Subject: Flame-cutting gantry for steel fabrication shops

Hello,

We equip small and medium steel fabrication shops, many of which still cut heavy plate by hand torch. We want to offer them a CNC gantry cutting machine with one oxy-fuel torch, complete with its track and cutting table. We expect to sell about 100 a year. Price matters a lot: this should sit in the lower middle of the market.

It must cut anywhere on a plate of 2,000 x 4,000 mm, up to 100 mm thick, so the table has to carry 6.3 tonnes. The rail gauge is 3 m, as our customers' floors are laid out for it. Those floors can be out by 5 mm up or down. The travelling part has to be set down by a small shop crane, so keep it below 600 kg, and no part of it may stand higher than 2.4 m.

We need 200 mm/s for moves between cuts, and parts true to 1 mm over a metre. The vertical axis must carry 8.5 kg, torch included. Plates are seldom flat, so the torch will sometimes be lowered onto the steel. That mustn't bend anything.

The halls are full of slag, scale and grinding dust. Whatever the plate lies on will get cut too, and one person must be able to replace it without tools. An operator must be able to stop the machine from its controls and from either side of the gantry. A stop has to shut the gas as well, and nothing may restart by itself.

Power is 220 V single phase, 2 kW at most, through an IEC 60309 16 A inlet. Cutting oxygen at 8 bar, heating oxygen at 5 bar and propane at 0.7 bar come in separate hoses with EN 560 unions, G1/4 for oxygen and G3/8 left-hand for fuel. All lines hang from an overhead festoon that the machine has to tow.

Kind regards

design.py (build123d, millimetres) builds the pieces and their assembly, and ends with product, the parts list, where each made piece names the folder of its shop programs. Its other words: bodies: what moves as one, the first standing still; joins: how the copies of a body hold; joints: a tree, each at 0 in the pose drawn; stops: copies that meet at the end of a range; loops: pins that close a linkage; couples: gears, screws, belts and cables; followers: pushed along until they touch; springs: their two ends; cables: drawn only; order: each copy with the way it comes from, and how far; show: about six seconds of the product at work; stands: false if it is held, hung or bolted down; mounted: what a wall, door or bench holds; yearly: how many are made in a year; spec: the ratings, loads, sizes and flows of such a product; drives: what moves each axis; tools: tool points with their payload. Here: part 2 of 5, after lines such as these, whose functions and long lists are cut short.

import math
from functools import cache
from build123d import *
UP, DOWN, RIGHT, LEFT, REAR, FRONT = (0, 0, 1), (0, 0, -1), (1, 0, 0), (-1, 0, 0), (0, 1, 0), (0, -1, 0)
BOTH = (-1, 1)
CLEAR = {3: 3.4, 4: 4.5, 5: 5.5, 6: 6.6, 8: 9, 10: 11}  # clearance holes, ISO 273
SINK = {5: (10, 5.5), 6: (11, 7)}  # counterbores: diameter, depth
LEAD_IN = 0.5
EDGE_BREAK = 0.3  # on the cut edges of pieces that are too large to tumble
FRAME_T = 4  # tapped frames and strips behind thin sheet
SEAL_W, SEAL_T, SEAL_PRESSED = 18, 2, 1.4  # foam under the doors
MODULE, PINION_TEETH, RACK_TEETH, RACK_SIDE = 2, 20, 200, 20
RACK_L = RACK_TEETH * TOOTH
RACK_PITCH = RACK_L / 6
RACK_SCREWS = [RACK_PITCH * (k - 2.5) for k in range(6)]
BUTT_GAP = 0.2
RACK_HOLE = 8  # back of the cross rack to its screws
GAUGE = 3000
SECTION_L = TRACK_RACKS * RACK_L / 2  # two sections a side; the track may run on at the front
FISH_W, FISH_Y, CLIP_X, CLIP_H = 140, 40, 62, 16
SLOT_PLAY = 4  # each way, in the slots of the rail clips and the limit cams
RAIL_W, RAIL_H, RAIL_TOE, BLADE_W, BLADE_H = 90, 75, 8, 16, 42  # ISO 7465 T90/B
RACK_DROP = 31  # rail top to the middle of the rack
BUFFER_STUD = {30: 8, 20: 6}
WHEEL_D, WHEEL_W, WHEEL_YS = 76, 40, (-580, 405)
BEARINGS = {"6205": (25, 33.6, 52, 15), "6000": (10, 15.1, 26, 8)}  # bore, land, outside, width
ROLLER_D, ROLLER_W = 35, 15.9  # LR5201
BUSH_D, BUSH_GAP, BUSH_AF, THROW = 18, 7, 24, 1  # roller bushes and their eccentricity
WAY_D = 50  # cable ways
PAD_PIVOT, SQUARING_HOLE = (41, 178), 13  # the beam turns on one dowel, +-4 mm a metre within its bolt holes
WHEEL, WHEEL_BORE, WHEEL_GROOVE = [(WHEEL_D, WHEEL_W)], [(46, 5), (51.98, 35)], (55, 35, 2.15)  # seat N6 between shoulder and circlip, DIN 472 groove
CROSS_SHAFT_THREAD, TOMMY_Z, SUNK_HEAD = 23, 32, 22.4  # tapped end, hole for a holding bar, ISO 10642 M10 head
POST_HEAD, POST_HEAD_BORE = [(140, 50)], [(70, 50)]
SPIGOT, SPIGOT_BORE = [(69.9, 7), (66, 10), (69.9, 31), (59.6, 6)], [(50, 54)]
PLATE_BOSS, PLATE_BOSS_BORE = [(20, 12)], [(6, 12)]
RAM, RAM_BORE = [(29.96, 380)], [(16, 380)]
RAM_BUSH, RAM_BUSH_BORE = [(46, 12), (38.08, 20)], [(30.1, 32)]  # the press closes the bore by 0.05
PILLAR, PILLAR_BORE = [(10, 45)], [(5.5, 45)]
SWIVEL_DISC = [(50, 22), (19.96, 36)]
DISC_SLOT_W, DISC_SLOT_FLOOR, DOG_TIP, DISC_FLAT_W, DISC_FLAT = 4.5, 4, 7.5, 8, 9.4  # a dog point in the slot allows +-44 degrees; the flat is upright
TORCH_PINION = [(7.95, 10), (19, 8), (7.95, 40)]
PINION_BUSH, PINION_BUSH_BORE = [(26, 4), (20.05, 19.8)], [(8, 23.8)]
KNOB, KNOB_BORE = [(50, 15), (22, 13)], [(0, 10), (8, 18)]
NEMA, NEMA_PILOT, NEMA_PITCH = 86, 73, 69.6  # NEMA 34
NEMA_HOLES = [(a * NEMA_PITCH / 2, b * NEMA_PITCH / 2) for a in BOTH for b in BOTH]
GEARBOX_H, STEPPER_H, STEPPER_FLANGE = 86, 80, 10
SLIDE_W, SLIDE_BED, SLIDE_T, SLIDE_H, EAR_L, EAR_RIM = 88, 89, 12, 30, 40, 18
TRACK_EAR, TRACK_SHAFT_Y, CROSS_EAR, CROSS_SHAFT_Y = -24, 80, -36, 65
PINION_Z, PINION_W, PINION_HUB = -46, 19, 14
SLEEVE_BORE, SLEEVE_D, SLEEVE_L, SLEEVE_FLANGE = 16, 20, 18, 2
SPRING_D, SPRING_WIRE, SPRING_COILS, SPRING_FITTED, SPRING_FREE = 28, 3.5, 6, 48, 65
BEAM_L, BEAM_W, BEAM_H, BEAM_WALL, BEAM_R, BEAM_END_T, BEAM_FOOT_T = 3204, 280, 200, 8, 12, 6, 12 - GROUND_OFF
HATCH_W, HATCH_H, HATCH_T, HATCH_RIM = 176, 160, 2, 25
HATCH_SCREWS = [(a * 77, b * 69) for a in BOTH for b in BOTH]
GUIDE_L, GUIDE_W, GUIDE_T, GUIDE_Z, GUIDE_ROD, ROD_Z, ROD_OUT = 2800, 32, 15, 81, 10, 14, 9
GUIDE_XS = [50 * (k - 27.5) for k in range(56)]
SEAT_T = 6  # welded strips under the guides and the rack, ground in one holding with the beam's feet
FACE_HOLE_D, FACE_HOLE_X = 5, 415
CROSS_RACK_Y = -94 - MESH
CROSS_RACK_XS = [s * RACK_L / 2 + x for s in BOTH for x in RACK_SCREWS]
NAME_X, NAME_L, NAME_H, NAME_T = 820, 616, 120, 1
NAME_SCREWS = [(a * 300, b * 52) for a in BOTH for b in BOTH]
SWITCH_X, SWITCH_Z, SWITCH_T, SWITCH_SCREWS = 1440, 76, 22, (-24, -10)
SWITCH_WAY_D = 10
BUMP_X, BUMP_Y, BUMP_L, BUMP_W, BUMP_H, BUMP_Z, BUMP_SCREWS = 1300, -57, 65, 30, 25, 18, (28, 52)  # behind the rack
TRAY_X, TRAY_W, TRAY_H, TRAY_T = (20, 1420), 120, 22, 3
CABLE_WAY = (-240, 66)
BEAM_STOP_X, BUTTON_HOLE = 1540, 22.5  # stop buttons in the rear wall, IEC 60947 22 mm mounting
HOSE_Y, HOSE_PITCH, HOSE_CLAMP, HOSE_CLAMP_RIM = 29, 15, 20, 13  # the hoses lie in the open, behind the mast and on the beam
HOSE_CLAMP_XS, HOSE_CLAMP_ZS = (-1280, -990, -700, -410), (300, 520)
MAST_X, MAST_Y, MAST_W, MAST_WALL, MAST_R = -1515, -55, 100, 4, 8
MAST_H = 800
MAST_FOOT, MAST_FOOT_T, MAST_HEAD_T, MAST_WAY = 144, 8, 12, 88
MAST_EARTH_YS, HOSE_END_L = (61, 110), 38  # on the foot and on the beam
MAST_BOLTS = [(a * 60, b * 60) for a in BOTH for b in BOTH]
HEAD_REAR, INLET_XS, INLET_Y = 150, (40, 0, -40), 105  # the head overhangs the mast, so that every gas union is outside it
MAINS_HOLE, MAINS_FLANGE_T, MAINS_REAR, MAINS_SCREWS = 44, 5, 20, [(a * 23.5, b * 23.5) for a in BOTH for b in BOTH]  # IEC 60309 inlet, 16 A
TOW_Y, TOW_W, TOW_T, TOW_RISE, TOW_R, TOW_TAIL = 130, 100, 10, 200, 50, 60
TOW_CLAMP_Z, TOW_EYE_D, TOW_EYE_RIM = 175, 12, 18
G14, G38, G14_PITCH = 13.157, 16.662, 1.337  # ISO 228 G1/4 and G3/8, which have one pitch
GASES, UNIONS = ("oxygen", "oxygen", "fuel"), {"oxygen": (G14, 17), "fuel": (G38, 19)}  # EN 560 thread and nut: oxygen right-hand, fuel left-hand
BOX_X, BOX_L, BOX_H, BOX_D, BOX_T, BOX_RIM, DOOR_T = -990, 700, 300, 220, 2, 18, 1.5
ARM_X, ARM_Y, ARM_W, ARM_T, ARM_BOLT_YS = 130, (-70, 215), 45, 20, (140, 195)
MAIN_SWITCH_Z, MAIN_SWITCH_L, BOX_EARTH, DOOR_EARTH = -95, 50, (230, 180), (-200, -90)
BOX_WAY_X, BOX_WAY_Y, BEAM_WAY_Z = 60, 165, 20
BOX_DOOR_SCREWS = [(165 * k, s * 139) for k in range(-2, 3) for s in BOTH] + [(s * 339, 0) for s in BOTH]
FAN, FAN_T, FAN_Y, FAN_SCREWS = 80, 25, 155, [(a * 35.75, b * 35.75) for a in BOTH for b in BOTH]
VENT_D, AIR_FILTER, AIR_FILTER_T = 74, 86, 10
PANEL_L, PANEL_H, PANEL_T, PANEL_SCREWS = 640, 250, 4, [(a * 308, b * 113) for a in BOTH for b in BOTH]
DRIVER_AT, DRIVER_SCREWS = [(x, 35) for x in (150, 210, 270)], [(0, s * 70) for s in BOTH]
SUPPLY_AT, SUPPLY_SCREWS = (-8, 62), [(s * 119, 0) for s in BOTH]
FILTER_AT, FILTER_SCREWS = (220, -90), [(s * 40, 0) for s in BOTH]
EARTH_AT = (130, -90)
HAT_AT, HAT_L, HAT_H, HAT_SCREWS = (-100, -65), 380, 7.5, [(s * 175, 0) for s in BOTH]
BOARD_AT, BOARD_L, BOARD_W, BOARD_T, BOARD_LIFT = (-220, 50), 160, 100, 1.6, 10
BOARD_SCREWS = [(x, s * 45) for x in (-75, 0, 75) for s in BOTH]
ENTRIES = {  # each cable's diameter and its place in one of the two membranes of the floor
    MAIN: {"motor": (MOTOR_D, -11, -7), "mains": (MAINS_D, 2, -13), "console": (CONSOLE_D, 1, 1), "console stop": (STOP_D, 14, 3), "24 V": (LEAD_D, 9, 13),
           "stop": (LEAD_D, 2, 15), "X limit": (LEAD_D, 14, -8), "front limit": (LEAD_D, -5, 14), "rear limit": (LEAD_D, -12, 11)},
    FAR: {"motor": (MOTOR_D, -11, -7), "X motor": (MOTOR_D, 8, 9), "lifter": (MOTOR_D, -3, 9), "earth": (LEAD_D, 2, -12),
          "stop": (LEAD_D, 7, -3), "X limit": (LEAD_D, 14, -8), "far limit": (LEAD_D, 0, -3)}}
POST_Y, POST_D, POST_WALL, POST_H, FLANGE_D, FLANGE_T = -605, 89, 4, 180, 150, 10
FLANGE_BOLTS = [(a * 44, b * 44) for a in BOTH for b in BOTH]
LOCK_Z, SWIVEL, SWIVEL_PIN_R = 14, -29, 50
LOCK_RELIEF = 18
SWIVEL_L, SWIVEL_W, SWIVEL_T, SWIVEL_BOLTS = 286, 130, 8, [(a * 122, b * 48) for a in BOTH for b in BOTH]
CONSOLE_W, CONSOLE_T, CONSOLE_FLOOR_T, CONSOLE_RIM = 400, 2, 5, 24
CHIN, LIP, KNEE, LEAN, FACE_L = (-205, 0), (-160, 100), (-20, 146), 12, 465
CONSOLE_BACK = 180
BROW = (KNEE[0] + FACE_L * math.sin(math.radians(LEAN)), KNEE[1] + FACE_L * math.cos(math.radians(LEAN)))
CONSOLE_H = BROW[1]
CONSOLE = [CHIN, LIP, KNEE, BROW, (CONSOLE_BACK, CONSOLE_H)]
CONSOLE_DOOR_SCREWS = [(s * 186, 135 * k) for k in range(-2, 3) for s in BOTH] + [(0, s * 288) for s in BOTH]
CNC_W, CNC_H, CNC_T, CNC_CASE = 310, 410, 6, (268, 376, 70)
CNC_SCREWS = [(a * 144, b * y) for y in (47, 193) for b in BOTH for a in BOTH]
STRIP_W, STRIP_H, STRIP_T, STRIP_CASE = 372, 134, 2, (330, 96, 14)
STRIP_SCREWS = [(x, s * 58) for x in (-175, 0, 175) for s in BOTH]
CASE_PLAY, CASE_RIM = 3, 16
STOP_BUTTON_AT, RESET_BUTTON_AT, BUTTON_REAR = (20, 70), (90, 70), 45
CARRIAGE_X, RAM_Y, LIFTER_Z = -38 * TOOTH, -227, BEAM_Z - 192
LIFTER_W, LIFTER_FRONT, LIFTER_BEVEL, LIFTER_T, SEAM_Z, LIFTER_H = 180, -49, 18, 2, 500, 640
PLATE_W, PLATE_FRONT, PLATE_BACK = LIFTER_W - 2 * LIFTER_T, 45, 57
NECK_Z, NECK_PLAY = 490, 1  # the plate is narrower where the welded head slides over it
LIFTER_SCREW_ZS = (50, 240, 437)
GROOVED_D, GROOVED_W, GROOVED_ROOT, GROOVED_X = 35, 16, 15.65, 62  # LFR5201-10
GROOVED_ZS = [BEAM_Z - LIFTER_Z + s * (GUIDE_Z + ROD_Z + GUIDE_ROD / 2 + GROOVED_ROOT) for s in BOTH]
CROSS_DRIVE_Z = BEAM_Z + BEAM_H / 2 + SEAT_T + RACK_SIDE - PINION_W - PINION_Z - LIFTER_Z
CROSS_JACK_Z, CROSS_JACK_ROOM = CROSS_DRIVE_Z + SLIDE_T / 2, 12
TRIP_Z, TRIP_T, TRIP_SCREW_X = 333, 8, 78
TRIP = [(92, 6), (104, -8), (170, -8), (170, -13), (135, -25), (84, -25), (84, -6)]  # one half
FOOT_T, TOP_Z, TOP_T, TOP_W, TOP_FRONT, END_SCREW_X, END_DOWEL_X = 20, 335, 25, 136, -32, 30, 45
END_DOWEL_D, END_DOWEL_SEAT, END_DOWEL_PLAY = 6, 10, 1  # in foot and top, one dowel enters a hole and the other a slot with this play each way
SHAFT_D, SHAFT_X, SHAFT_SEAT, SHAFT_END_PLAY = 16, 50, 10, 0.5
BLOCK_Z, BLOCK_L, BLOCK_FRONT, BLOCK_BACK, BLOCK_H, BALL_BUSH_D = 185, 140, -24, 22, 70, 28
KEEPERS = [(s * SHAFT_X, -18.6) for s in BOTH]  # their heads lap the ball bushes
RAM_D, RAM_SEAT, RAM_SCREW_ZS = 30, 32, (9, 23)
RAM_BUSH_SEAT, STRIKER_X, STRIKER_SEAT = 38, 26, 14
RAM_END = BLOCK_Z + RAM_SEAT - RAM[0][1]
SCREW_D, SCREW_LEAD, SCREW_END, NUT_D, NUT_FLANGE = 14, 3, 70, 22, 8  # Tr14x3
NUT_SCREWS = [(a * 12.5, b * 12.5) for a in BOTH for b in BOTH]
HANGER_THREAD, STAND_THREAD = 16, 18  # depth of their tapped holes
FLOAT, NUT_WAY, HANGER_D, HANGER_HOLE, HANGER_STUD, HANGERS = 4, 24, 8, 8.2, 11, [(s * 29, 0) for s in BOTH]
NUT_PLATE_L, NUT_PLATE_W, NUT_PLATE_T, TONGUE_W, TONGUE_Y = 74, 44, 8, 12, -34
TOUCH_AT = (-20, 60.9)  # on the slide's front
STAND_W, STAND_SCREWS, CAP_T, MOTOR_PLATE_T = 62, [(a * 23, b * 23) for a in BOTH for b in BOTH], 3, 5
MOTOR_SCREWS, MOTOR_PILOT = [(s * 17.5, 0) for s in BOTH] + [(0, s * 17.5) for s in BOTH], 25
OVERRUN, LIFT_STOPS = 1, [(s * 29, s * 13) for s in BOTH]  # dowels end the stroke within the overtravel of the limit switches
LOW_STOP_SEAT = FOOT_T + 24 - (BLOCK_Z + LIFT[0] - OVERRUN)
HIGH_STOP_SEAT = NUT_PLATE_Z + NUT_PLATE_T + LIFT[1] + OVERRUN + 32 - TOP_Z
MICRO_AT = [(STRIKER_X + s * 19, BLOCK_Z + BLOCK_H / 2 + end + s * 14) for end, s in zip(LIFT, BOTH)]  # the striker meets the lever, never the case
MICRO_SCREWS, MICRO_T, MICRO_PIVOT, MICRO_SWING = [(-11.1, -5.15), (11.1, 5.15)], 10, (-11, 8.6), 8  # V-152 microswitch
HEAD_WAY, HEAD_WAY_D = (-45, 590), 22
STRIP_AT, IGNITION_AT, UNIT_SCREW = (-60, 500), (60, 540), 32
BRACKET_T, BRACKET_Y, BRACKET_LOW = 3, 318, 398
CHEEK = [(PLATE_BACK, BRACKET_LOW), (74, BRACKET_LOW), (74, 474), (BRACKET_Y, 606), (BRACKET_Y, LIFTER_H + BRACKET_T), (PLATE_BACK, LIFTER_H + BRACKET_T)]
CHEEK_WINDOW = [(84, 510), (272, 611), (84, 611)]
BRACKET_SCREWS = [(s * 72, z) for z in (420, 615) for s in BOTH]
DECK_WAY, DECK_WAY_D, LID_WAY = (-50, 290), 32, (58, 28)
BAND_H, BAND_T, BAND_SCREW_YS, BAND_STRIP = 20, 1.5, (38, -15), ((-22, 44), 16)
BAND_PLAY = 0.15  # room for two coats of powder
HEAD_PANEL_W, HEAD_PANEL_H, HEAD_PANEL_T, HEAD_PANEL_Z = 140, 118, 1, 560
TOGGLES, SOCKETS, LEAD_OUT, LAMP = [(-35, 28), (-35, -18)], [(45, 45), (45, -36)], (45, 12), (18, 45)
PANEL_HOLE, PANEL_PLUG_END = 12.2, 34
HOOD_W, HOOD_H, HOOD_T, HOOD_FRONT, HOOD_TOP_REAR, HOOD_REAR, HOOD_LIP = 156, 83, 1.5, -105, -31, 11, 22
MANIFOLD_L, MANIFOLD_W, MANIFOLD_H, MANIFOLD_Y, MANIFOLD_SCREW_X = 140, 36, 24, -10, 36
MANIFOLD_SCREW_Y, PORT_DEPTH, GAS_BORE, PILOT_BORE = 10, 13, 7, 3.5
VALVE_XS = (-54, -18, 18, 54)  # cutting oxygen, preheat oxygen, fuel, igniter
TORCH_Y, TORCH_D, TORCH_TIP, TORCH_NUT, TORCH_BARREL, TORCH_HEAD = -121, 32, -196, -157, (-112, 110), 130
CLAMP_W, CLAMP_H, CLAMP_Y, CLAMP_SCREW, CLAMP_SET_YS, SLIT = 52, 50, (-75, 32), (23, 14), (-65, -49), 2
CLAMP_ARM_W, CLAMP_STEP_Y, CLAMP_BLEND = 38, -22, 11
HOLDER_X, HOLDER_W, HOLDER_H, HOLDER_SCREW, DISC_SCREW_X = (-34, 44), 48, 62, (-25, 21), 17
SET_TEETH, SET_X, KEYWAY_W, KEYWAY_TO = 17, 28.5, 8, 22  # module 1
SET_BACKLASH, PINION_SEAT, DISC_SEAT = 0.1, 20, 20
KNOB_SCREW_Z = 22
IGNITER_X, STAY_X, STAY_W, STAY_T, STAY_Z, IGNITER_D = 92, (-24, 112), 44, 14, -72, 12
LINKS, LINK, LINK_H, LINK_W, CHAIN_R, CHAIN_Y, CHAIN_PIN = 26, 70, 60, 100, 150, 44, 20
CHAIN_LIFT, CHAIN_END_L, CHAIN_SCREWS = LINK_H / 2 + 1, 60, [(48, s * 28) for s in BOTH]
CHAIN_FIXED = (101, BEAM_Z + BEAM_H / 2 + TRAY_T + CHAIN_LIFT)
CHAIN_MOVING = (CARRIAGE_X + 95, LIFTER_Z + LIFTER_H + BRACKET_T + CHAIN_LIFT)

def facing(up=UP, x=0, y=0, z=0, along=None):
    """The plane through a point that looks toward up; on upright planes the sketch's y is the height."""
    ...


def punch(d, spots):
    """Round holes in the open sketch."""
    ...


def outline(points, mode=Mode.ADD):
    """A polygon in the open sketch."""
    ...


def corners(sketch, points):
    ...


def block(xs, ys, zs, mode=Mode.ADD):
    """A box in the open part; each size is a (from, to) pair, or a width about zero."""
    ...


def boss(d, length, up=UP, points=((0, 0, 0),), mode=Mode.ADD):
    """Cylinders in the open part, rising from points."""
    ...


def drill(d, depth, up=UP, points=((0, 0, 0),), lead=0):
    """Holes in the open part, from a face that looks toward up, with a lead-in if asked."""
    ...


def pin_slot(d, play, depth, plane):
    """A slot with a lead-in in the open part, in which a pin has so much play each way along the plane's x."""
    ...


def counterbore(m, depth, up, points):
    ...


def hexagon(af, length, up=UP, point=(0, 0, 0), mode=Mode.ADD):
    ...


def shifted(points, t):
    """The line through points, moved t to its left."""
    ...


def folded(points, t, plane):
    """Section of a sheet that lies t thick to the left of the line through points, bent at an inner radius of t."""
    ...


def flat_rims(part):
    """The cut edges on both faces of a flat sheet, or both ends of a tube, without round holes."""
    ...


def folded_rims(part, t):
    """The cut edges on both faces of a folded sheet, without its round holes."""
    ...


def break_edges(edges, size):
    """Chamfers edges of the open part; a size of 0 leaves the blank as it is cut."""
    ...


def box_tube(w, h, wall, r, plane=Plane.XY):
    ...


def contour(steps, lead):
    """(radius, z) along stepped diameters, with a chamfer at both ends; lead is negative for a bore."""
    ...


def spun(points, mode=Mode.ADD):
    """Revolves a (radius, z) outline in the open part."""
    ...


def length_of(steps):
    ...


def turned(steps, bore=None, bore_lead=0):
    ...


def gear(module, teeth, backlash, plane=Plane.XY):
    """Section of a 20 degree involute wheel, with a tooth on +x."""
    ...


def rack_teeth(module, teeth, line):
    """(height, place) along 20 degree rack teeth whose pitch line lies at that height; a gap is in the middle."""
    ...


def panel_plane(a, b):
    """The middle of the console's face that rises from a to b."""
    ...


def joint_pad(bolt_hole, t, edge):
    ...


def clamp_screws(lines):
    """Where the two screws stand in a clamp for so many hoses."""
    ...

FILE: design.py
def make_beam():
    top, front = BEAM_H / 2, -BEAM_W / 2
    on_top = [(x, CROSS_RACK_Y + RACK_HOLE) for x in CROSS_RACK_XS]
    on_top += [(MAST_X, MAST_Y + MAST_EARTH_YS[1])] + [(CHAIN_FIXED[0] - x, CHAIN_Y + y) for x, y in CHAIN_SCREWS]
    with BuildPart() as p:
        extrude(box_tube(BEAM_W, BEAM_H, BEAM_WALL, BEAM_R, Plane.YZ), amount=BEAM_L / 2, both=True)
        drill(6, BEAM_WALL, FRONT, [(x, front, s * GUIDE_Z) for x in GUIDE_XS for s in BOTH])
        drill(4, BEAM_WALL, FRONT, [(NAME_X + x, front, z) for x, z in NAME_SCREWS] + [(s * (SWITCH_X + x), front, SWITCH_Z) for s in BOTH for x in SWITCH_SCREWS])
        drill(SWITCH_WAY_D, BEAM_WALL, FRONT, [(s * SWITCH_X, front, SWITCH_Z) for s in BOTH])
        drill(FACE_HOLE_D, BEAM_WALL, FRONT, [(s * FACE_HOLE_X, front, 0) for s in BOTH])
        drill(5, BEAM_WALL, UP, [(x, HOSE_Y + y, top) for x in HOSE_CLAMP_XS for y in clamp_screws(3)])
        drill(6, BEAM_WALL, UP, [(x, y, top) for x, y in on_top])
        drill(8, BEAM_WALL, UP, [(MAST_X + x, MAST_Y + y, top) for x, y in MAST_BOLTS] + [(s * (BUMP_X + x), BUMP_Y, top) for s in BOTH for x in BUMP_SCREWS])
        drill(6, BEAM_WALL, REAR, [(BOX_X, -front, BEAM_WAY_Z)])
        drill(BUTTON_HOLE, BEAM_WALL, REAR, [(s * BEAM_STOP_X, -front, 0) for s in BOTH])
        drill(WAY_D, BEAM_WALL, UP, [(x, y, top) for x, y in ((MAST_X, MAST_Y), CABLE_WAY)])
        drill(WAY_D, BEAM_WALL, DOWN, [(s * GAUGE / 2, 0, -top) for s in BOTH])
        drill(WAY_D, BEAM_WALL, REAR, [(BOX_X + s * BOX_WAY_X, -front, BEAM_WAY_Z) for s in BOTH])
    return p.part


def make_guide_seat():
    with BuildPart() as p:
        block(GUIDE_L, GUIDE_W, (0, SEAT_T))
        drill(6, SEAT_T, UP, [(x, 0, SEAT_T) for x in GUIDE_XS])
    return p.part


def make_rack_seat():
    with BuildPart() as p:
        block(round(2 * RACK_L), RACK_SIDE, (0, SEAT_T))
        drill(6, SEAT_T, UP, [(x, RACK_HOLE - RACK_SIDE / 2, SEAT_T) for x in CROSS_RACK_XS])
    return p.part


def make_beam_foot(edge=EDGE_BREAK):
    return joint_pad(SQUARING_HOLE, BEAM_FOOT_T, edge)


def make_beam_end():
    with BuildPart() as p:
        with BuildSketch():
            RectangleRounded(BEAM_W, BEAM_H, BEAM_R)
            RectangleRounded(HATCH_W - 2 * HATCH_RIM, HATCH_H - 2 * HATCH_RIM, 10, mode=Mode.SUBTRACT)
            punch(5, HATCH_SCREWS)
        extrude(amount=BEAM_END_T)
    return p.part


def make_hatch():
    with BuildPart() as p:
        with BuildSketch():
            RectangleRounded(HATCH_W, HATCH_H, 3)
            punch(CLEAR[5], HATCH_SCREWS)
        extrude(amount=HATCH_T)
    return p.part


def make_name_plate():
    with BuildPart() as p:
        with BuildSketch():
            RectangleRounded(NAME_L, NAME_H, 3)
            punch(CLEAR[4], NAME_SCREWS)
        extrude(amount=NAME_T)
    return p.part


def make_chain_tray(edge=EDGE_BREAK):
    side = TRAY_W / 2
    with BuildPart() as p:
        extrude(folded([(-side, TRAY_H), (-side, 0), (side, 0), (side, TRAY_H)], TRAY_T, Plane.YZ), amount=TRAY_X[1] - TRAY_X[0])
        drill(CLEAR[8], TRAY_T, DOWN, [(CHAIN_FIXED[0] - x - TRAY_X[0], y) for x, y in CHAIN_SCREWS])
        break_edges(folded_rims(p.part, TRAY_T), edge)
    return p.part


def make_buffer_block():
    with BuildPart() as p:
        block((0, BUMP_L), BUMP_W, (0, BUMP_H))
        drill(CLEAR[8], BUMP_H, DOWN, [(x, 0) for x in BUMP_SCREWS])
        drill(6, 15, LEFT, [(0, 0, BUMP_Z)])
    return p.part


def make_mast():
    with BuildPart() as p:
        extrude(box_tube(MAST_W, MAST_W, MAST_WALL, MAST_R), amount=MAST_H)
        drill(5, MAST_WALL, REAR, [(x, MAST_W / 2, z) for x in clamp_screws(3) for z in HOSE_CLAMP_ZS])
    return p.part


def make_mast_flange():
    with BuildPart() as p:
        with BuildSketch():
            RectangleRounded(MAST_FOOT, MAST_FOOT, 4)
            punch(CLEAR[8], MAST_BOLTS)
            punch(5, [(0, MAST_EARTH_YS[0])])
            RectangleRounded(MAST_WAY, MAST_WAY, 6, mode=Mode.SUBTRACT)
        extrude(amount=MAST_FOOT_T)
    return p.part


def make_mast_head():
    with BuildPart() as p:
        with BuildSketch():
            with Locations((0, -MAST_FOOT / 2)):
                RectangleRounded(MAST_FOOT, MAST_FOOT / 2 + HEAD_REAR, 4, align=(Align.CENTER, Align.MIN))
            punch(8, MAST_BOLTS)
            punch(MAINS_HOLE, [(0, 0)])
            punch(4, MAINS_SCREWS)
            for x, gas in zip(INLET_XS, GASES):
                punch(math.ceil(UNIONS[gas][0]), [(x, INLET_Y)])
        extrude(amount=MAST_HEAD_T)
    return p.part


def make_tow_arm():
    """The hall's festoon is towed by the eye, and its lines come down over the bend into the clamp."""
    top, end = TOW_RISE + TOW_R, TOW_R + TOW_TAIL
    with BuildPart() as p:
        with BuildLine() as middle:
            FilletPolyline((0, 0, 0), (0, 0, top), (0, end, top), radius=TOW_R)
        with BuildSketch():
            Rectangle(TOW_W, TOW_T)
        sweep(path=middle.line)
        drill(5, TOW_T, FRONT, [(x, -TOW_T / 2, TOW_CLAMP_Z) for x in clamp_screws(4)])
        drill(TOW_EYE_D, TOW_T, UP, [(0, end - TOW_EYE_RIM, top + TOW_T / 2)])
    return p.part


def make_cabinet_arm():
    with BuildPart() as p:
        block(ARM_T, ARM_Y, ARM_W)
        drill(6, 15, UP, [(0, y, ARM_W / 2) for y in ARM_BOLT_YS])
    return p.part


def make_cabinet_shell(edge=EDGE_BREAK):
    with BuildPart() as p:
        extrude(folded([(BOX_D, BOX_H), (0, BOX_H), (0, 0), (BOX_D, 0)], BOX_T, Plane.YZ), amount=BOX_L / 2 - BOX_T, both=True)
        drill(CLEAR[6], BOX_T, DOWN, [(s * ARM_X, y) for s in BOTH for y in ARM_BOLT_YS])
        drill(WAY_D, BOX_T, DOWN, [(s * BOX_WAY_X, BOX_WAY_Y) for s in BOTH])
        break_edges(folded_rims(p.part, BOX_T), edge)
    return p.part


def make_cabinet_end(edge=EDGE_BREAK):
    with BuildPart() as p:
        with BuildSketch() as s:
            Rectangle(BOX_D, BOX_H, align=(Align.MIN, Align.CENTER))
            fillet(s.vertices().group_by(Axis.X)[0], 2 * BOX_T)
            with Locations((FAN_Y, 0)):
                punch(CLEAR[4], FAN_SCREWS)
                Circle(VENT_D / 2, mode=Mode.SUBTRACT)
        extrude(amount=BOX_T / 2, both=True)
        break_edges(flat_rims(p.part), edge)
    return p.part


def make_switch_end(edge=EDGE_BREAK):
    with BuildPart() as p:
        add(make_cabinet_end(edge))
        drill(BUTTON_HOLE, BOX_T, UP, [(FAN_Y, MAIN_SWITCH_Z, BOX_T / 2)])  # IEC 60947 22 mm mounting
    return p.part


def tapped_frame(w, h, rim, screws):
    with BuildPart() as p:
        with BuildSketch():
            Rectangle(w, h)
            RectangleRounded(w - 2 * rim, h - 2 * rim, 4, mode=Mode.SUBTRACT)
            punch(4, screws)
        extrude(amount=-FRAME_T)
    return p.part


def door(w, h, screws, edge):
    with BuildPart() as p:
        with BuildSketch():
            RectangleRounded(w, h, 3)
            punch(CLEAR[4], screws)
        extrude(amount=DOOR_T)
        break_edges(flat_rims(p.part), edge)
    return p.part


def door_seal(w, h, screws):
    with BuildPart() as p:
        with BuildSketch():
            RectangleRounded(w, h, 3)
            Rectangle(w - 2 * SEAL_W, h - 2 * SEAL_W, mode=Mode.SUBTRACT)
            punch(CLEAR[4], screws)
        extrude(amount=-SEAL_T)
    return p.part


def make_cabinet_frame():
    return tapped_frame(BOX_L - 2 * BOX_T, BOX_H - 2 * BOX_T, BOX_RIM, BOX_DOOR_SCREWS)


def make_cabinet_door(edge=EDGE_BREAK):
    return door(BOX_L - 2 * BOX_T, BOX_H - 2 * BOX_T, BOX_DOOR_SCREWS, edge)


def make_cabinet_seal():
    return door_seal(BOX_L - 2 * BOX_T, BOX_H - 2 * BOX_T, BOX_DOOR_SCREWS)


def make_plate_boss():
    with BuildPart() as p:
        turned(PLATE_BOSS, PLATE_BOSS_BORE)
    return p.part


def make_mounting_plate():
    with BuildPart() as p:
        with BuildSketch():
            RectangleRounded(PANEL_L, PANEL_H, 3)
            punch(CLEAR[6], PANEL_SCREWS)
            for spots, screws in ((DRIVER_AT, DRIVER_SCREWS), ([SUPPLY_AT], SUPPLY_SCREWS), ([FILTER_AT], FILTER_SCREWS), ([HAT_AT], HAT_SCREWS)):
                with Locations(*spots):
                    punch(4, screws)
            with Locations(BOARD_AT):
                punch(3, BOARD_SCREWS)
            punch(4, [EARTH_AT])
        extrude(amount=-PANEL_T)
    return p.part


def make_relay_board():
    with BuildPart() as p:
        with BuildSketch():
            Rectangle(BOARD_L, BOARD_W)
            punch(3.2, BOARD_SCREWS)
        extrude(amount=BOARD_T)
    return p.part


# ---------------------------------------------------------------- post and console

def make_post():
    with BuildPart() as p:
        boss(POST_D, POST_H)
        drill(POST_D - 2 * POST_WALL, POST_H, DOWN)
    return p.part


def make_post_flange():
    with BuildPart() as p:
        with BuildSketch():
            Circle(FLANGE_D / 2)
            punch(WAY_D + 20, [(0, 0)])
            punch(CLEAR[8], FLANGE_BOLTS)
        extrude(amount=FLANGE_T)
    return p.part


def make_post_head():
    d, h = POST_HEAD[0]
    with BuildPart() as p:
        turned(POST_HEAD, POST_HEAD_BORE, LEAD_IN)
        drill(8, d / 2, FRONT, [(0, -d / 2, LOCK_Z)])
        drill(CLEAR[8], LOCK_RELIEF, FRONT, [(0, -d / 2, LOCK_Z)])
        drill(8, 18, UP, [(SWIVEL_PIN_R, 0, h)], LEAD_IN)
    return p.part


def make_spigot():
    with BuildPart() as p:
        turned(SPIGOT, SPIGOT_BORE)
    return p.part


def make_swivel_plate():
    with BuildPart() as p:
        with BuildSketch():
            RectangleRounded(SWIVEL_L, SWIVEL_W, 4)
            punch(CLEAR[10], SWIVEL_BOLTS)
            punch(60, [(0, 0)])
            with BuildLine(mode=Mode.PRIVATE):
                quarter = CenterArc((0, 0), SWIVEL_PIN_R, 0.3, 89.4)
            SlotArc(quarter, 8.5, mode=Mode.SUBTRACT)  # the stop pin's way
        extrude(amount=-SWIVEL_T)
    return p.part


def make_console_front(edge=EDGE_BREAK):
    with BuildPart() as p:
        extrude(folded(CONSOLE[::-1], CONSOLE_T, Plane.YZ), amount=CONSOLE_W / 2 - CONSOLE_T, both=True)
        for plane, case, screws in ((panel_plane(KNEE, BROW), CNC_CASE, CNC_SCREWS), (panel_plane(LIP, KNEE), STRIP_CASE, STRIP_SCREWS)):
            with BuildSketch(plane):
                RectangleRounded(case[0] + CASE_PLAY, case[1] + CASE_PLAY, 2)
                with Locations(*screws):
                    Circle(CLEAR[4] / 2)
            extrude(amount=-CONSOLE_T, mode=Mode.SUBTRACT)
        break_edges(folded_rims(p.part, CONSOLE_T), edge)
    return p.part


def panel_frame(case, screws):
    return tapped_frame(*(size + CASE_PLAY + 2 * CASE_RIM for size in case[:2]), CASE_RIM, screws)


def make_controller_frame():
    return panel_frame(CNC_CASE, CNC_SCREWS)


def make_strip_frame():
    return panel_frame(STRIP_CASE, STRIP_SCREWS)


def make_console_side(edge=EDGE_BREAK):
    with BuildPart() as p:
        with BuildSketch() as s:
            outline(CONSOLE + [(CONSOLE_BACK, 0)])
            fillet(corners(s, [LIP, BROW]), 2 * CONSOLE_T)
            fillet(corners(s, [KNEE]), CONSOLE_T)
        extrude(amount=CONSOLE_T / 2, both=True)
        break_edges(flat_rims(p.part), edge)
    return p.part


def make_button_side(edge=EDGE_BREAK):
    with BuildPart() as p:
        add(make_console_side(edge))
        drill(BUTTON_HOLE, CONSOLE_T, UP, [(*spot, CONSOLE_T / 2) for spot in (STOP_BUTTON_AT, RESET_BUTTON_AT)])  # IEC 60947 22 mm pilot devices
    return p.part


def make_console_floor(edge=EDGE_BREAK):
    with BuildPart() as p:
        block(CONSOLE_W - 2 * CONSOLE_T, (CHIN[0] + 4.5, CONSOLE_BACK - FRAME_T), (0, CONSOLE_FLOOR_T))
        drill(CLEAR[10], CONSOLE_FLOOR_T, DOWN, SWIVEL_BOLTS)
        drill(WAY_D + 20, CONSOLE_FLOOR_T, DOWN)
        break_edges(flat_rims(p.part), edge)
    return p.part


def make_console_frame():
    return tapped_frame(CONSOLE_W - 2 * CONSOLE_T, CONSOLE_H - CONSOLE_T, CONSOLE_RIM, CONSOLE_DOOR_SCREWS)


def make_console_door(edge=EDGE_BREAK):
    return door(CONSOLE_W - 2 * CONSOLE_T, CONSOLE_H - CONSOLE_T, CONSOLE_DOOR_SCREWS, edge)


def make_console_seal():
    return door_seal(CONSOLE_W - 2 * CONSOLE_T, CONSOLE_H - CONSOLE_T, CONSOLE_DOOR_SCREWS)


# ---------------------------------------------------------------- carriage and lifter

def make_carriage_plate():
    t, ends = PLATE_BACK - PLATE_FRONT, (FOOT_T / 2, TOP_Z + TOP_T / 2)
    with BuildPart() as p:
        with BuildSketch():
            Rectangle(PLATE_W, NECK_Z, align=(Align.CENTER, Align.MIN))
            Rectangle(PLATE_W - 2 * NECK_PLAY, LIFTER_H - 1, align=(Align.CENTER, Align.MIN))
            punch(8, [(0, CROSS_JACK_Z)])
            punch(CLEAR[8], [(s * END_SCREW_X, z) for z in ends for s in BOTH])
            punch(5, BRACKET_SCREWS)
            punch(4, [(s * TRIP_SCREW_X, TRIP_Z) for s in BOTH] + [(x, z + s * UNIT_SCREW) for x, z in (STRIP_AT, IGNITION_AT) for s in BOTH])
            punch(3, [(a + x, z + y) for a, z in MICRO_AT for x, y in MICRO_SCREWS])
            punch(HEAD_WAY_D + 10, [HEAD_WAY])
        extrude(amount=t)
        drill(SLEEVE_BORE, t, UP, [(s * CROSS_SHAFT_Y, CROSS_DRIVE_Z + SLIDE_H / 2, t) for s in BOTH], (SUNK_HEAD - SLEEVE_BORE) / 2)
        drill(BUSH_D, t, DOWN, [(s * GROOVED_X, z) for z in GROOVED_ZS for s in BOTH], LEAD_IN)
        drill(END_DOWEL_D, t, UP, [(s * END_DOWEL_X, z, t) for z in ends for s in BOTH], LEAD_IN)
        for s in BOTH:
            drill(4, 12, (s, 0, 0), [(s * PLATE_W / 2, z, t / 2) for z in LIFTER_SCREW_ZS])
    return p.part


def make_trip_bar(edge=EDGE_BREAK):
    with BuildPart() as p:
        with BuildSketch():
            outline(TRIP + [(-x, y) for x, y in TRIP[::-1]])
            punch(CLEAR[4], [(s * TRIP_SCREW_X, 0) for s in BOTH])
        extrude(amount=TRIP_T)
        break_edges(flat_rims(p.part), edge)
    return p.part


def end_plate_holes(t):
    drill(8, 20, REAR, [(s * END_SCREW_X, PLATE_FRONT, t / 2) for s in BOTH])
    drill(END_DOWEL_D, END_DOWEL_SEAT, REAR, [(-END_DOWEL_X, PLATE_FRONT, t / 2)], LEAD_IN)
    pin_slot(END_DOWEL_D, END_DOWEL_PLAY, END_DOWEL_SEAT, facing(REAR, END_DOWEL_X, PLATE_FRONT, t / 2))


def lifter_line(out=0):
    """The plan of the lifter's skin, or of what lies so far outside it."""
    half = [(LIFTER_W / 2 - LIFTER_BEVEL, LIFTER_FRONT), (LIFTER_W / 2, LIFTER_FRONT + LIFTER_BEVEL), (LIFTER_W / 2, PLATE_BACK)]
    return shifted([(-x, y) for x, y in half[::-1]] + half, -out)


def make_lifter_foot():
    with BuildPart() as p:
        with BuildSketch():
            outline([(x, min(y, PLATE_FRONT)) for x, y in lifter_line(-LIFTER_T - 0.5)])
        extrude(amount=FOOT_T)
        drill(RAM_BUSH_SEAT, FOOT_T, DOWN, lead=LEAD_IN)
        drill(SHAFT_D, SHAFT_SEAT, UP, [(s * SHAFT_X, 0, FOOT_T) for s in BOTH], LEAD_IN)
        drill(8, LOW_STOP_SEAT, UP, [(x, y, FOOT_T) for x, y in LIFT_STOPS], LEAD_IN)
        end_plate_holes(FOOT_T)
    return p.part

def make_lifter_top():
    _, _, outside, width = BEARINGS["6000"]
    with BuildPart() as p:
        block(TOP_W, (TOP_FRONT, PLATE_FRONT), (0, TOP_T))
        drill(outside, 2 * width, UP, [(0, 0, TOP_T)], LEAD_IN)
        drill(outside - 4, TOP_T, DOWN)
        drill(SHAFT_D, SHAFT_SEAT, DOWN, [(s * SHAFT_X, 0) for s in BOTH], LEAD_IN)
        drill(5, STAND_THREAD, UP, [(x, y, TOP_T) for x, y in STAND_SCREWS])
        drill(8, HIGH_STOP_SEAT, DOWN, LIFT_STOPS, LEAD_IN)
        drill(CLEAR[8], CROSS_JACK_ROOM, REAR, [(0, PLATE_FRONT, CROSS_JACK_Z - TOP_Z)])
        end_plate_holes(TOP_T)
    return p.part


def make_lifter_slide():
    with BuildPart() as p:
        block(BLOCK_L, (BLOCK_FRONT, BLOCK_BACK), (0, BLOCK_H))
        drill(BALL_BUSH_D, BLOCK_H, DOWN, [(s * SHAFT_X, 0) for s in BOTH], LEAD_IN)
        for z, side in ((0, DOWN), (BLOCK_H, UP)):
            drill(5, 12, side, [(x, y, z) for x, y in KEEPERS])
        drill(RAM_D, RAM_SEAT, DOWN, lead=LEAD_IN)
        drill(NUT_WAY, BLOCK_H, UP, [(0, 0, BLOCK_H)], LEAD_IN)
        drill(6, HANGER_THREAD, UP, [(x, y, BLOCK_H) for x, y in HANGERS])
        drill(CLEAR[6], -BLOCK_FRONT, FRONT, [(0, BLOCK_FRONT, z) for z in RAM_SCREW_ZS])
        drill(3, 9, FRONT, [(TOUCH_AT[0] + x, BLOCK_FRONT, TOUCH_AT[1] + z) for x, z in MICRO_SCREWS])
        drill(8, STRIKER_SEAT, REAR, [(STRIKER_X, BLOCK_BACK, BLOCK_H / 2)], LEAD_IN)
    return p.part


def make_nut_plate():
    with BuildPart() as p:
        with BuildSketch():
            RectangleRounded(NUT_PLATE_L, NUT_PLATE_W, 3)
            RectangleRounded(TONGUE_W, -TONGUE_Y, 1, align=(Align.CENTER, Align.MAX))
            punch(HANGER_HOLE, HANGERS)
            punch(4, NUT_SCREWS)
        extrude(amount=NUT_PLATE_T)
        drill(NUT_D, NUT_PLATE_T, UP, [(0, 0, NUT_PLATE_T)], LEAD_IN)
    return p.part


def make_ram():
    with BuildPart() as p:
        turned(RAM, RAM_BORE)
        drill(6, RAM_D / 2, FRONT, [(0, -RAM_D / 2, BLOCK_Z - RAM_END + z) for z in RAM_SCREW_ZS])
    return p.part


def make_ram_bush():
    with BuildPart() as p:
        turned(RAM_BUSH, RAM_BUSH_BORE, LEAD_IN)
    return p.part


def make_bearing_cap():
    with BuildPart() as p:
        with BuildSketch():
            RectangleRounded(STAND_W, STAND_W, 4)
            punch(CLEAR[5], STAND_SCREWS)
            punch(BEARINGS["6000"][2] - 4, [(0, 0)])
        extrude(amount=CAP_T)
    return p.part


def make_motor_pillar():
    with BuildPart() as p:
        turned(PILLAR, PILLAR_BORE)
    return p.part


def make_motor_plate():
    with BuildPart() as p:
        with BuildSketch():
            RectangleRounded(STAND_W, STAND_W, 4)
            punch(CLEAR[5], STAND_SCREWS)
            punch(CLEAR[4], MOTOR_SCREWS)
            punch(MOTOR_PILOT + 0.2, [(0, 0)])
        extrude(amount=MOTOR_PLATE_T)
    return p.part


def make_lifter_cover(edge=EDGE_BREAK):
    with BuildPart() as p:
        extrude(folded(lifter_line(), LIFTER_T, Plane.XY), amount=SEAM_Z - 1)
        drill(CLEAR[4], LIFTER_W, LEFT, [(-LIFTER_W / 2, (PLATE_FRONT + PLATE_BACK) / 2, z) for z in LIFTER_SCREW_ZS])
        break_edges(folded_rims(p.part, LIFTER_T), edge)
    return p.part


def make_head_cover():
    with BuildPart() as p:
        extrude(folded(lifter_line(), LIFTER_T, Plane.XY), amount=LIFTER_H - SEAM_Z)
        with BuildSketch(facing(FRONT, 0, LIFTER_FRONT, HEAD_PANEL_Z - SEAM_Z)):
            with Locations(*TOGGLES, *SOCKETS, LAMP, LEAD_OUT):
                Circle(PANEL_HOLE / 2)
        extrude(amount=-LIFTER_T, mode=Mode.SUBTRACT)
        drill(CLEAR[4], LIFTER_W, LEFT, [(-LIFTER_W / 2, y, LIFTER_H - BAND_H / 2 - SEAM_Z) for y in BAND_SCREW_YS])
    return p.part


def make_band_strip():
    with BuildPart() as p:
        block(*BAND_STRIP, FRAME_T)
        drill(4, FRAME_T, UP, [(y, 0, FRAME_T / 2) for y in BAND_SCREW_YS])
    return p.part


def make_head_panel():
    with BuildPart() as p:
        with BuildSketch():
            RectangleRounded(HEAD_PANEL_W, HEAD_PANEL_H, 1)
            punch(PANEL_HOLE, TOGGLES + SOCKETS + [LAMP, LEAD_OUT])
        extrude(amount=HEAD_PANEL_T)
    return p.part


def make_bracket_cheek():
    with BuildPart() as p:
        with BuildSketch(Plane((-PLATE_BACK, -LIFTER_H, 0))) as s:
            outline(CHEEK)
            outline(CHEEK_WINDOW, Mode.SUBTRACT)
            fillet(corners(s, CHEEK_WINDOW + CHEEK[2:4]), 5)
        extrude(amount=BRACKET_T / 2, both=True)
    return p.part


def make_bracket_back():
    with BuildPart() as p:
        with BuildSketch(Plane((0, -LIFTER_H, 0))):
            with Locations((0, (BRACKET_LOW + LIFTER_H) / 2)):
                Rectangle(LIFTER_W - 2 * BRACKET_T, LIFTER_H - BRACKET_LOW)
            punch(CLEAR[5], BRACKET_SCREWS)
            punch(HEAD_WAY_D, [HEAD_WAY])
        extrude(amount=-BRACKET_T)
    return p.part


def make_bracket_deck():
    with BuildPart() as p:
        block(LIFTER_W - 2 * BRACKET_T, (PLATE_BACK, BRACKET_Y), (0, BRACKET_T))
        drill(CLEAR[6], BRACKET_T, DOWN, [(CHAIN_MOVING[0] - CARRIAGE_X - x, CHAIN_Y - RAM_Y + y) for x, y in CHAIN_SCREWS])
        drill(DECK_WAY_D, BRACKET_T, DOWN, [DECK_WAY])
    return p.part


def make_cap_band():
    with BuildPart() as p:
        extrude(folded(lifter_line(BAND_PLAY + BAND_T), BAND_T, Plane.XY), amount=BAND_H)
        drill(CLEAR[4], 2 * LIFTER_W, LEFT, [(-LIFTER_W, y, BAND_H / 2) for y in BAND_SCREW_YS])
    return p.part


def make_cap_lid():
    line = lifter_line(BAND_PLAY + BAND_T)
    with BuildPart() as p:
        with BuildSketch() as s:
            outline([(x, min(y, PLATE_BACK - 0.5)) for x, y in line])
            fillet(corners(s, line[1:-1]), 2 * BAND_T)
            punch(CLEAR[5], [(k * MANIFOLD_SCREW_X, MANIFOLD_Y + MANIFOLD_SCREW_Y) for k in BOTH])
            punch(HEAD_WAY_D, [LID_WAY])
        extrude(amount=BRACKET_T)
    return p.part


def make_valve_hood():
    side, bend = HOOD_W / 2, 2 * HOOD_T
    with BuildPart() as p:
        extrude(folded([(side, 0), (side, HOOD_H), (-side, HOOD_H), (-side, 0)], HOOD_T, facing(FRONT, y=HOOD_REAR)), amount=HOOD_REAR - HOOD_FRONT - bend - 1)
        with BuildSketch(Plane.YZ):
            outline([(HOOD_REAR, 0), (HOOD_REAR, HOOD_H), (HOOD_TOP_REAR, HOOD_H), (HOOD_TOP_REAR, HOOD_H - bend)])
        extrude(amount=side, both=True, mode=Mode.SUBTRACT)
        extrude(folded([(HOOD_TOP_REAR, HOOD_H), (HOOD_FRONT, HOOD_H), (HOOD_FRONT, HOOD_H - HOOD_LIP)], HOOD_T, Plane.YZ), amount=side - bend - 0.5, both=True)
    return p.part


def make_manifold():
    axis, front = MANIFOLD_H / 2, -MANIFOLD_W / 2
    with BuildPart() as p:
        block(MANIFOLD_L, MANIFOLD_W, (0, MANIFOLD_H))
        drill(G14, PORT_DEPTH, FRONT, [(x, front, axis) for x in VALVE_XS])
        drill(G14, PORT_DEPTH, REAR, [(x, -front, axis) for x in VALVE_XS[:3]])
        drill(GAS_BORE, MANIFOLD_W, FRONT, [(x, front, axis) for x in VALVE_XS[:3]])
        drill(GAS_BORE, MANIFOLD_W / 2 + 4, FRONT, [(VALVE_XS[3], front, axis)])
        drill(PILOT_BORE, MANIFOLD_L / 2 - VALVE_XS[2], RIGHT, [(MANIFOLD_L / 2, 0, axis)])  # fuel to the igniter's valve
        drill(5, 10, RIGHT, [(MANIFOLD_L / 2, 0, axis)])
        drill(5, 12, DOWN, [(s * MANIFOLD_SCREW_X, MANIFOLD_SCREW_Y) for s in BOTH])
    return p.part


# ---------------------------------------------------------------- torch holder

def ram_clamp_plan():
    (front, rear), head, arm = CLAMP_Y, CLAMP_W / 2, CLAMP_ARM_W / 2
    half = [(arm, front), (arm, CLAMP_STEP_Y - head + arm), (head, CLAMP_STEP_Y), (head, rear)]
    pairs = lambda points: [(s * x, y) for x, y in points for s in BOTH]
    with BuildSketch() as plan:
        outline(half + [(-x, y) for x, y in half[::-1]])
        chamfer(corners(plan, pairs(half[::3])), 2)
        fillet(corners(plan, pairs(half[1:2])), CLAMP_BLEND)
    return plan.sketch


def make_ram_clamp():
    side, arm, (y, z) = CLAMP_W / 2, CLAMP_ARM_W / 2, CLAMP_SCREW
    with BuildPart() as p:
        extrude(ram_clamp_plan(), amount=CLAMP_H / 2, both=True)
        drill(RAM_D, CLAMP_H, UP, [(0, 0, CLAMP_H / 2)], LEAD_IN)
        block(SLIT, (0, CLAMP_Y[1]), CLAMP_H, Mode.SUBTRACT)
        drill(DISC_SEAT, SWIVEL_DISC[1][1] + 2, FRONT, [(0, CLAMP_Y[0], 0)], LEAD_IN)
        drill(CLEAR[6], side, RIGHT, [(side, y, s * z) for s in BOTH])
        drill(6, side, LEFT, [(-side, y, s * z) for s in BOTH])
        drill(6, arm, LEFT, [(-arm, k, 0) for k in CLAMP_SET_YS])
    return p.part


def disc_cuts():
    """(floor, from, to) of the flat and of the slot across the swivel's pin, under the two screws of the clamp."""
    middles = [y - TORCH_Y - HOLDER_W / 2 for y in CLAMP_SET_YS]
    return [(floor, z - w / 2, z + w / 2) for z, floor, w in zip(middles, (DISC_FLAT, DISC_SLOT_FLOOR), (DISC_FLAT_W, DISC_SLOT_W))]


def make_swivel_disc():
    t = SWIVEL_DISC[0][1]
    with BuildPart() as p:
        turned(SWIVEL_DISC)
        counterbore(5, t, UP, [(s * DISC_SCREW_X, 0, t) for s in BOTH])
        for floor, low, high in disc_cuts():
            block((floor, DISC_SEAT), DISC_SEAT, (low, high), Mode.SUBTRACT)
    return p.part


def make_torch_holder():
    side, (x, z) = HOLDER_W / 2, HOLDER_SCREW
    with BuildPart() as p:
        block(HOLDER_X, HOLDER_W, HOLDER_H)
        chamfer(p.edges().filter_by(Axis.Z), 2)
        drill(TORCH_D, HOLDER_H, UP, [(0, 0, HOLDER_H / 2)], LEAD_IN)
        block((0, KEYWAY_TO), KEYWAY_W, HOLDER_H, Mode.SUBTRACT)
        block((HOLDER_X[0], 0), SLIT, HOLDER_H, Mode.SUBTRACT)
        drill(PINION_SEAT, side + KEYWAY_W / 2, FRONT, [(SET_X, -side, 0)], LEAD_IN)
        drill(8, HOLDER_W, FRONT, [(SET_X, -side, 0)])
        drill(CLEAR[5], side, FRONT, [(x, -side, s * z) for s in BOTH])
        drill(*SINK[5], FRONT, [(x, -side, s * z) for s in BOTH])
        drill(5, side, REAR, [(x, side, s * z) for s in BOTH])
        drill(5, 13, REAR, [(s * DISC_SCREW_X, side, 0) for s in BOTH])
    return p.part


def make_torch_pinion():
    (journal, start), (_, width), _ = TORCH_PINION
    with BuildPart() as p:
        turned([(journal, length_of(TORCH_PINION))])
        extrude(gear(1, SET_TEETH, SET_BACKLASH, Plane.XY.offset(start)), amount=width)
    return p.part


def make_pinion_bush():
    with BuildPart() as p:
        turned(PINION_BUSH, PINION_BUSH_BORE)
    return p.part


def make_torch_knob():
    with BuildPart() as p:
        turned(KNOB, KNOB_BORE)
        drill(4, KNOB[1][0] / 2, RIGHT, [(KNOB[1][0] / 2, 0, KNOB_SCREW_Z)])
    return p.part


def make_igniter_stay():
    with BuildPart() as p:
        block(STAY_X, STAY_W, (0, STAY_T))
        chamfer(p.edges().filter_by(Axis.Z), 2)
        drill(TORCH_D, STAY_T, UP, [(0, 0, STAY_T)], LEAD_IN)
        with BuildSketch():
            with Locations((STAY_X[1], 0)):
                SlotCenterToCenter(2 * (STAY_X[1] - IGNITER_X), IGNITER_D)
        extrude(amount=STAY_T, mode=Mode.SUBTRACT)
        drill(6, STAY_W / 2, FRONT, [(x, -STAY_W / 2, STAY_T / 2) for x in (0, IGNITER_X)])
    return p.part


# ---------------------------------------------------------------- standard parts

SOCKET_KEY = {3: 2.5, 4: 3, 5: 4, 6: 5, 8: 6, 10: 8, 12: 8}
CAP_HEAD = {3: 5.5, 4: 7, 5: 8.5, 6: 10, 8: 13, 10: 16, 12: 18}
BUTTON_HEAD = {3: (5.7, 1.65, 2), 4: (7.6, 2.2, 2.5), 5: (9.5, 2.75, 3), 6: (10.5, 3.3, 4)}
NUTS = {4: (7, 3.2, 5), 6: (10, 5.2, 7), 8: (13, 6.8, 9.2), 10: (16, 8.4, 11.4), 12: (18, 10.8, 14.4), 20: (30, 18, 24)}  # across flats, height of the hexagon and with a locking ring
WASHERS = {8: (8.4, 16, 1.6), 10: (10.5, 20, 2), 12: (13, 35, 5), 20: (21, 37, 3)}  # ISO 7089; M12: DIN 6340, which spans the seat of a roller bush
HEX_HEAD = {8: 5.3, 10: 6.4}


def make_cap_screw(m, length, head=None):
    head = head or m
    with BuildPart() as p:
        boss(m, length, DOWN)
        boss(CAP_HEAD[m], head)
        hexagon(SOCKET_KEY[m], 0.55 * head, DOWN, (0, 0, head), Mode.SUBTRACT)
    return p.part


def make_button_screw(m, length):
    d, head, key = BUTTON_HEAD[m]
    with BuildPart() as p:
        spun([(0, -length), (m / 2, -length), (m / 2, 0), (d / 2, 0), (d / 2, 0.3 * head), (0.65 * key, head), (0, head)])
        hexagon(key, 0.55 * head, DOWN, (0, 0, head), Mode.SUBTRACT)
    return p.part


def make_set_screw(m, length):
    with BuildPart() as p:
        spun([(0, -length), (m / 2 - 0.6, -length), (m / 2, 0.6 - length), (m / 2, 0), (0, 0)])
        hexagon(m / 2, 0.4 * length, DOWN, mode=Mode.SUBTRACT)
    return p.part


def make_dog_screw():
    with BuildPart() as p:
        add(make_set_screw(6, 9))
        boss(4, 3, DOWN, [(0, 0, -9)])
    return p.part


def make_shoulder_screw():
    with BuildPart() as p:
        add(make_cap_screw(HANGER_D, FLOAT + NUT_PLATE_T, 5.5))
        boss(6, HANGER_STUD, DOWN, [(0, 0, -FLOAT - NUT_PLATE_T)])
    return p.part


def make_hex_bolt(m, length):
    with BuildPart() as p:
        boss(m, length, DOWN)
        hexagon(NUTS[m][0], HEX_HEAD[m])
    return p.part


def make_flange_bolt(m, length):
    with BuildPart() as p:
        boss(m, length, DOWN)
        boss(2.2 * m, 0.15 * m)
        hexagon(1.5 * m, 0.9 * m)
    return p.part


def make_hex_nut(m):
    flats, height, _ = NUTS[m]
    with BuildPart() as p:
        hexagon(flats, height)
        drill(m, height, DOWN)
    return p.part


def make_thin_nut():
    with BuildPart() as p:
        hexagon(18, 6)
        drill(12, 6, DOWN)
    return p.part


def make_keeper_screw():
    with BuildPart() as p:
        add(make_button_screw(5, 8))
        boss(11.8, 1)
    return p.part


def make_roller_bolt(m, length):
    return make_cap_screw(m, length, 7)


def make_sunk_screw(m, length):
    with BuildPart() as p:
        spun([(0, -length), (m / 2, -length), (m / 2, (m - SUNK_HEAD) / 2), (SUNK_HEAD / 2, 0), (0, 0)])
        hexagon(6, 3.6, DOWN, mode=Mode.SUBTRACT)
    return p.part


def make_lock_nut(m):
    flats, body, height = NUTS[m]
    with BuildPart() as p:
        hexagon(flats, body)
        boss(0.94 * flats, height)
        drill(m, height, DOWN)
    return p.part


def ring(bore, outside, width):
    with BuildPart() as p:
        boss(outside, width)
        drill(bore, width, DOWN)
    return p.part


def make_washer(m):
    return ring(*WASHERS[m])


def make_axle_washer():
    return make_washer(20)


def make_dowel(d, length):
    with BuildPart() as p:
        spun(contour([(d, length)], d / 10) + [(0, length), (0, 0)])
    return p.part


def make_inner_ring(size):
    bore, land, _, width = BEARINGS[str(size)]
    return ring(bore, land, width)


def make_outer_ring(size):
    _, land, outside, width = BEARINGS[str(size)]
    return ring(land + 0.1, outside, width)


def make_circlip():
    with BuildPart() as p:
        add(ring(46, WHEEL_GROOVE[0], 2))
        block((0, WHEEL_D), 14, (0, 2), Mode.SUBTRACT)
    return p.part


def make_grommet(hole, wall):
    r = hole / 2
    with BuildPart() as p:
        spun([(r - 3, 2), (r + 3, 2), (r + 3, 0), (r, 0), (r, -wall), (r + 1, -wall), (r, -wall - 2), (r - 3, -wall - 2)])
    return p.part


def make_cable_entry(side):
    with BuildPart() as p:
        add(make_grommet(WAY_D, BOX_T))
        boss(WAY_D, 2)
        for d, x, y in ENTRIES[side].values():
            drill(d, 2, DOWN, [(x, -y)])
    return p.part


def make_buffer(d, length):
    with BuildPart() as p:
        boss(d, length)
        fillet(p.edges().sort_by(Axis.Z)[-1], 3)
        boss(BUFFER_STUD[d], 10, DOWN)
    return p.part


# ---------------------------------------------------------------- bought guides and drives

def make_rail():
    half = [(RAIL_W / 2, 0), (RAIL_W / 2, RAIL_TOE), (RAIL_W / 2 - 10, RAIL_TOE), (5, 12), (5, RAIL_H - BLADE_H - 3), (BLADE_W / 2, RAIL_H - BLADE_H), (BLADE_W / 2, RAIL_H)]
    with BuildPart() as p:
        with BuildSketch(Plane.XZ):
            outline(half + [(-x, z) for x, z in half[::-1]])
        extrude(amount=(SECTION_L - BUTT_GAP) / 2, both=True)
        counterbore(6, BLADE_W, LEFT, [(-BLADE_W / 2, k * RACK_PITCH, RAIL_H - RACK_DROP) for k in range(-7, 8)])
    return p.part


def make_rail_clip():
    heel = RAIL_W / 2 - CLIP_X
    with BuildPart() as p:
        with BuildSketch(Plane.XZ):
            outline([(heel, 0), (20, 0), (20, CLIP_H - 5), (15, CLIP_H), (heel, CLIP_H), (heel - 8, CLIP_H - 3), (heel - 8, RAIL_TOE), (heel, RAIL_TOE)])
        extrude(amount=18, both=True)
        with BuildSketch():
            SlotCenterToCenter(2 * SLOT_PLAY, CLEAR[10])
        extrude(amount=CLIP_H, mode=Mode.SUBTRACT)
    return p.part


@cache
def rack_bar():
    end, teeth = (RACK_L - BUTT_GAP) / 2, rack_teeth(MODULE, RACK_TEETH, RACK_SIDE - MODULE)
    with BuildSketch() as plan:
        outline([(0, -end), (teeth[0][0], -end)] + teeth + [(teeth[0][0], end), (0, end)])
    return plan.sketch


def make_track_rack():
    with BuildPart() as p:
        extrude(rack_bar(), amount=RACK_SIDE)
        drill(6, 11, LEFT, [(0, y, RACK_SIDE / 2) for y in RACK_SCREWS])
    return p.part


def make_cross_rack():
    with BuildPart() as p:
        extrude(rack_bar(), amount=RACK_SIDE)
        counterbore(6, RACK_SIDE, UP, [(RACK_HOLE, y, RACK_SIDE) for y in RACK_SCREWS])
    return p.part


def make_guide():
    with BuildPart() as p:
        with BuildSketch(Plane.YZ):
            Rectangle(GUIDE_W, GUIDE_T, align=(Align.CENTER, Align.MIN))
            with Locations(*[(s * ROD_Z, ROD_OUT) for s in BOTH]):
                Circle(GUIDE_ROD / 2)
        extrude(amount=GUIDE_L / 2, both=True)
        counterbore(6, GUIDE_T, UP, [(x, 0, GUIDE_T) for x in GUIDE_XS])
    return p.part


def make_side_roller_core():
    return ring(12, 18.4, ROLLER_W)


def make_side_roller():
    return ring(18.5, ROLLER_D, ROLLER_W)


def make_roller_core():
    return ring(12, 18.4, GROOVED_W)


def make_grooved_roller():
    groove = GUIDE_ROD / 2 + 0.1
    with BuildPart() as p:
        add(ring(18.5, GROOVED_D, GROOVED_W))
        with Locations((0, 0, GROOVED_W / 2)):
            Torus(GROOVED_ROOT + groove, groove, mode=Mode.SUBTRACT)
    return p.part


def make_slide_bush():
    with BuildPart() as p:
        boss(SPRING_D, SLEEVE_FLANGE)
        boss(SLEEVE_D, SLEEVE_L, DOWN)
        chamfer(p.edges().sort_by(Axis.Z)[0], LEAD_IN)
        drill(SLEEVE_BORE, SLEEVE_L + SLEEVE_FLANGE, UP, [(0, 0, SLEEVE_FLANGE)], LEAD_IN)
    return p.part


def make_pinion():
    with BuildPart() as p:
        extrude(gear(MODULE, PINION_TEETH, 0.1), amount=PINION_W)
        boss(34, PINION_W + PINION_HUB)
        drill(16, PINION_W + PINION_HUB, UP, [(0, 0, PINION_W + PINION_HUB)], LEAD_IN)
        block((0, 10.3), 5, (0, PINION_W + PINION_HUB), Mode.SUBTRACT)  # DIN 6885 keyway
        drill(5, 10, RIGHT, [(17, 0, PINION_W + PINION_HUB / 2)])
    return p.part


def make_gearbox():
    with BuildPart() as p:
        for z, t in ((0, 12), (GEARBOX_H - 24, 24)):
            with BuildSketch(Plane.XY.offset(z)):
                RectangleRounded(NEMA, NEMA, 6)
                punch(5, NEMA_HOLES)
            extrude(amount=t)
        boss(NEMA - 2, GEARBOX_H)
        boss(NEMA_PILOT - 0.04, 3, DOWN)
        drill(NEMA_PILOT, 3, UP, [(0, 0, GEARBOX_H)])
        drill(20, GEARBOX_H - 20, UP, [(0, 0, GEARBOX_H)])
        boss(40.2, 58.3, UP, [(0, 0, 20)], Mode.SUBTRACT)
        drill(16.1, 24, DOWN, [(0, 0, -3)])
    return p.part


def make_gearbox_output():
    end = PINION_Z - SLIDE_T
    with BuildPart() as p:
        spun([(0, end), (7.5, end), (8, end + 0.5), (8, 20.1), (20, 20.1), (20, 40), (0, 40)])
        block((0, 10), 5, (end + 2, end + 32))  # its key
    return p.part


def make_gearbox_input():
    with BuildPart() as p:
        boss(40, 38, UP, [(0, 0, 40.2)])
        drill(14, 26, UP, [(0, 0, 78.2)], LEAD_IN)
        block((0, 9.3), 5, (52.2, 78.2), Mode.SUBTRACT)  # DIN 6885 keyway
    return p.part


def make_stepper():
    with BuildPart() as p:
        with BuildSketch():
            RectangleRounded(NEMA, NEMA, 6)
            punch(CLEAR[5], NEMA_HOLES)
        extrude(amount=STEPPER_H)
        with BuildSketch(Plane.XY.offset(STEPPER_FLANGE)):
            with GridLocations(NEMA, NEMA, 2, 2):
                RectangleRounded(30, 30, 6)
        extrude(amount=STEPPER_H, mode=Mode.SUBTRACT)
        boss(NEMA_PILOT - 0.04, 2, DOWN)
        drill(14.1, 12, DOWN, [(0, 0, -2)])
        boss(50.2, STEPPER_H - 20, UP, [(0, 0, 10)], Mode.SUBTRACT)
        boss(16, 14, UP, [(0, 0, STEPPER_H)])  # keyed plug
    return p.part


def make_stepper_rotor():
    with BuildPart() as p:
        spun([(0, -32), (7, -32), (7, 10.1), (25, 10.1), (25, STEPPER_H - 10.1), (0, STEPPER_H - 10.1)])
        block((0, 9), 5, (-30, -8))  # its key
    return p.part
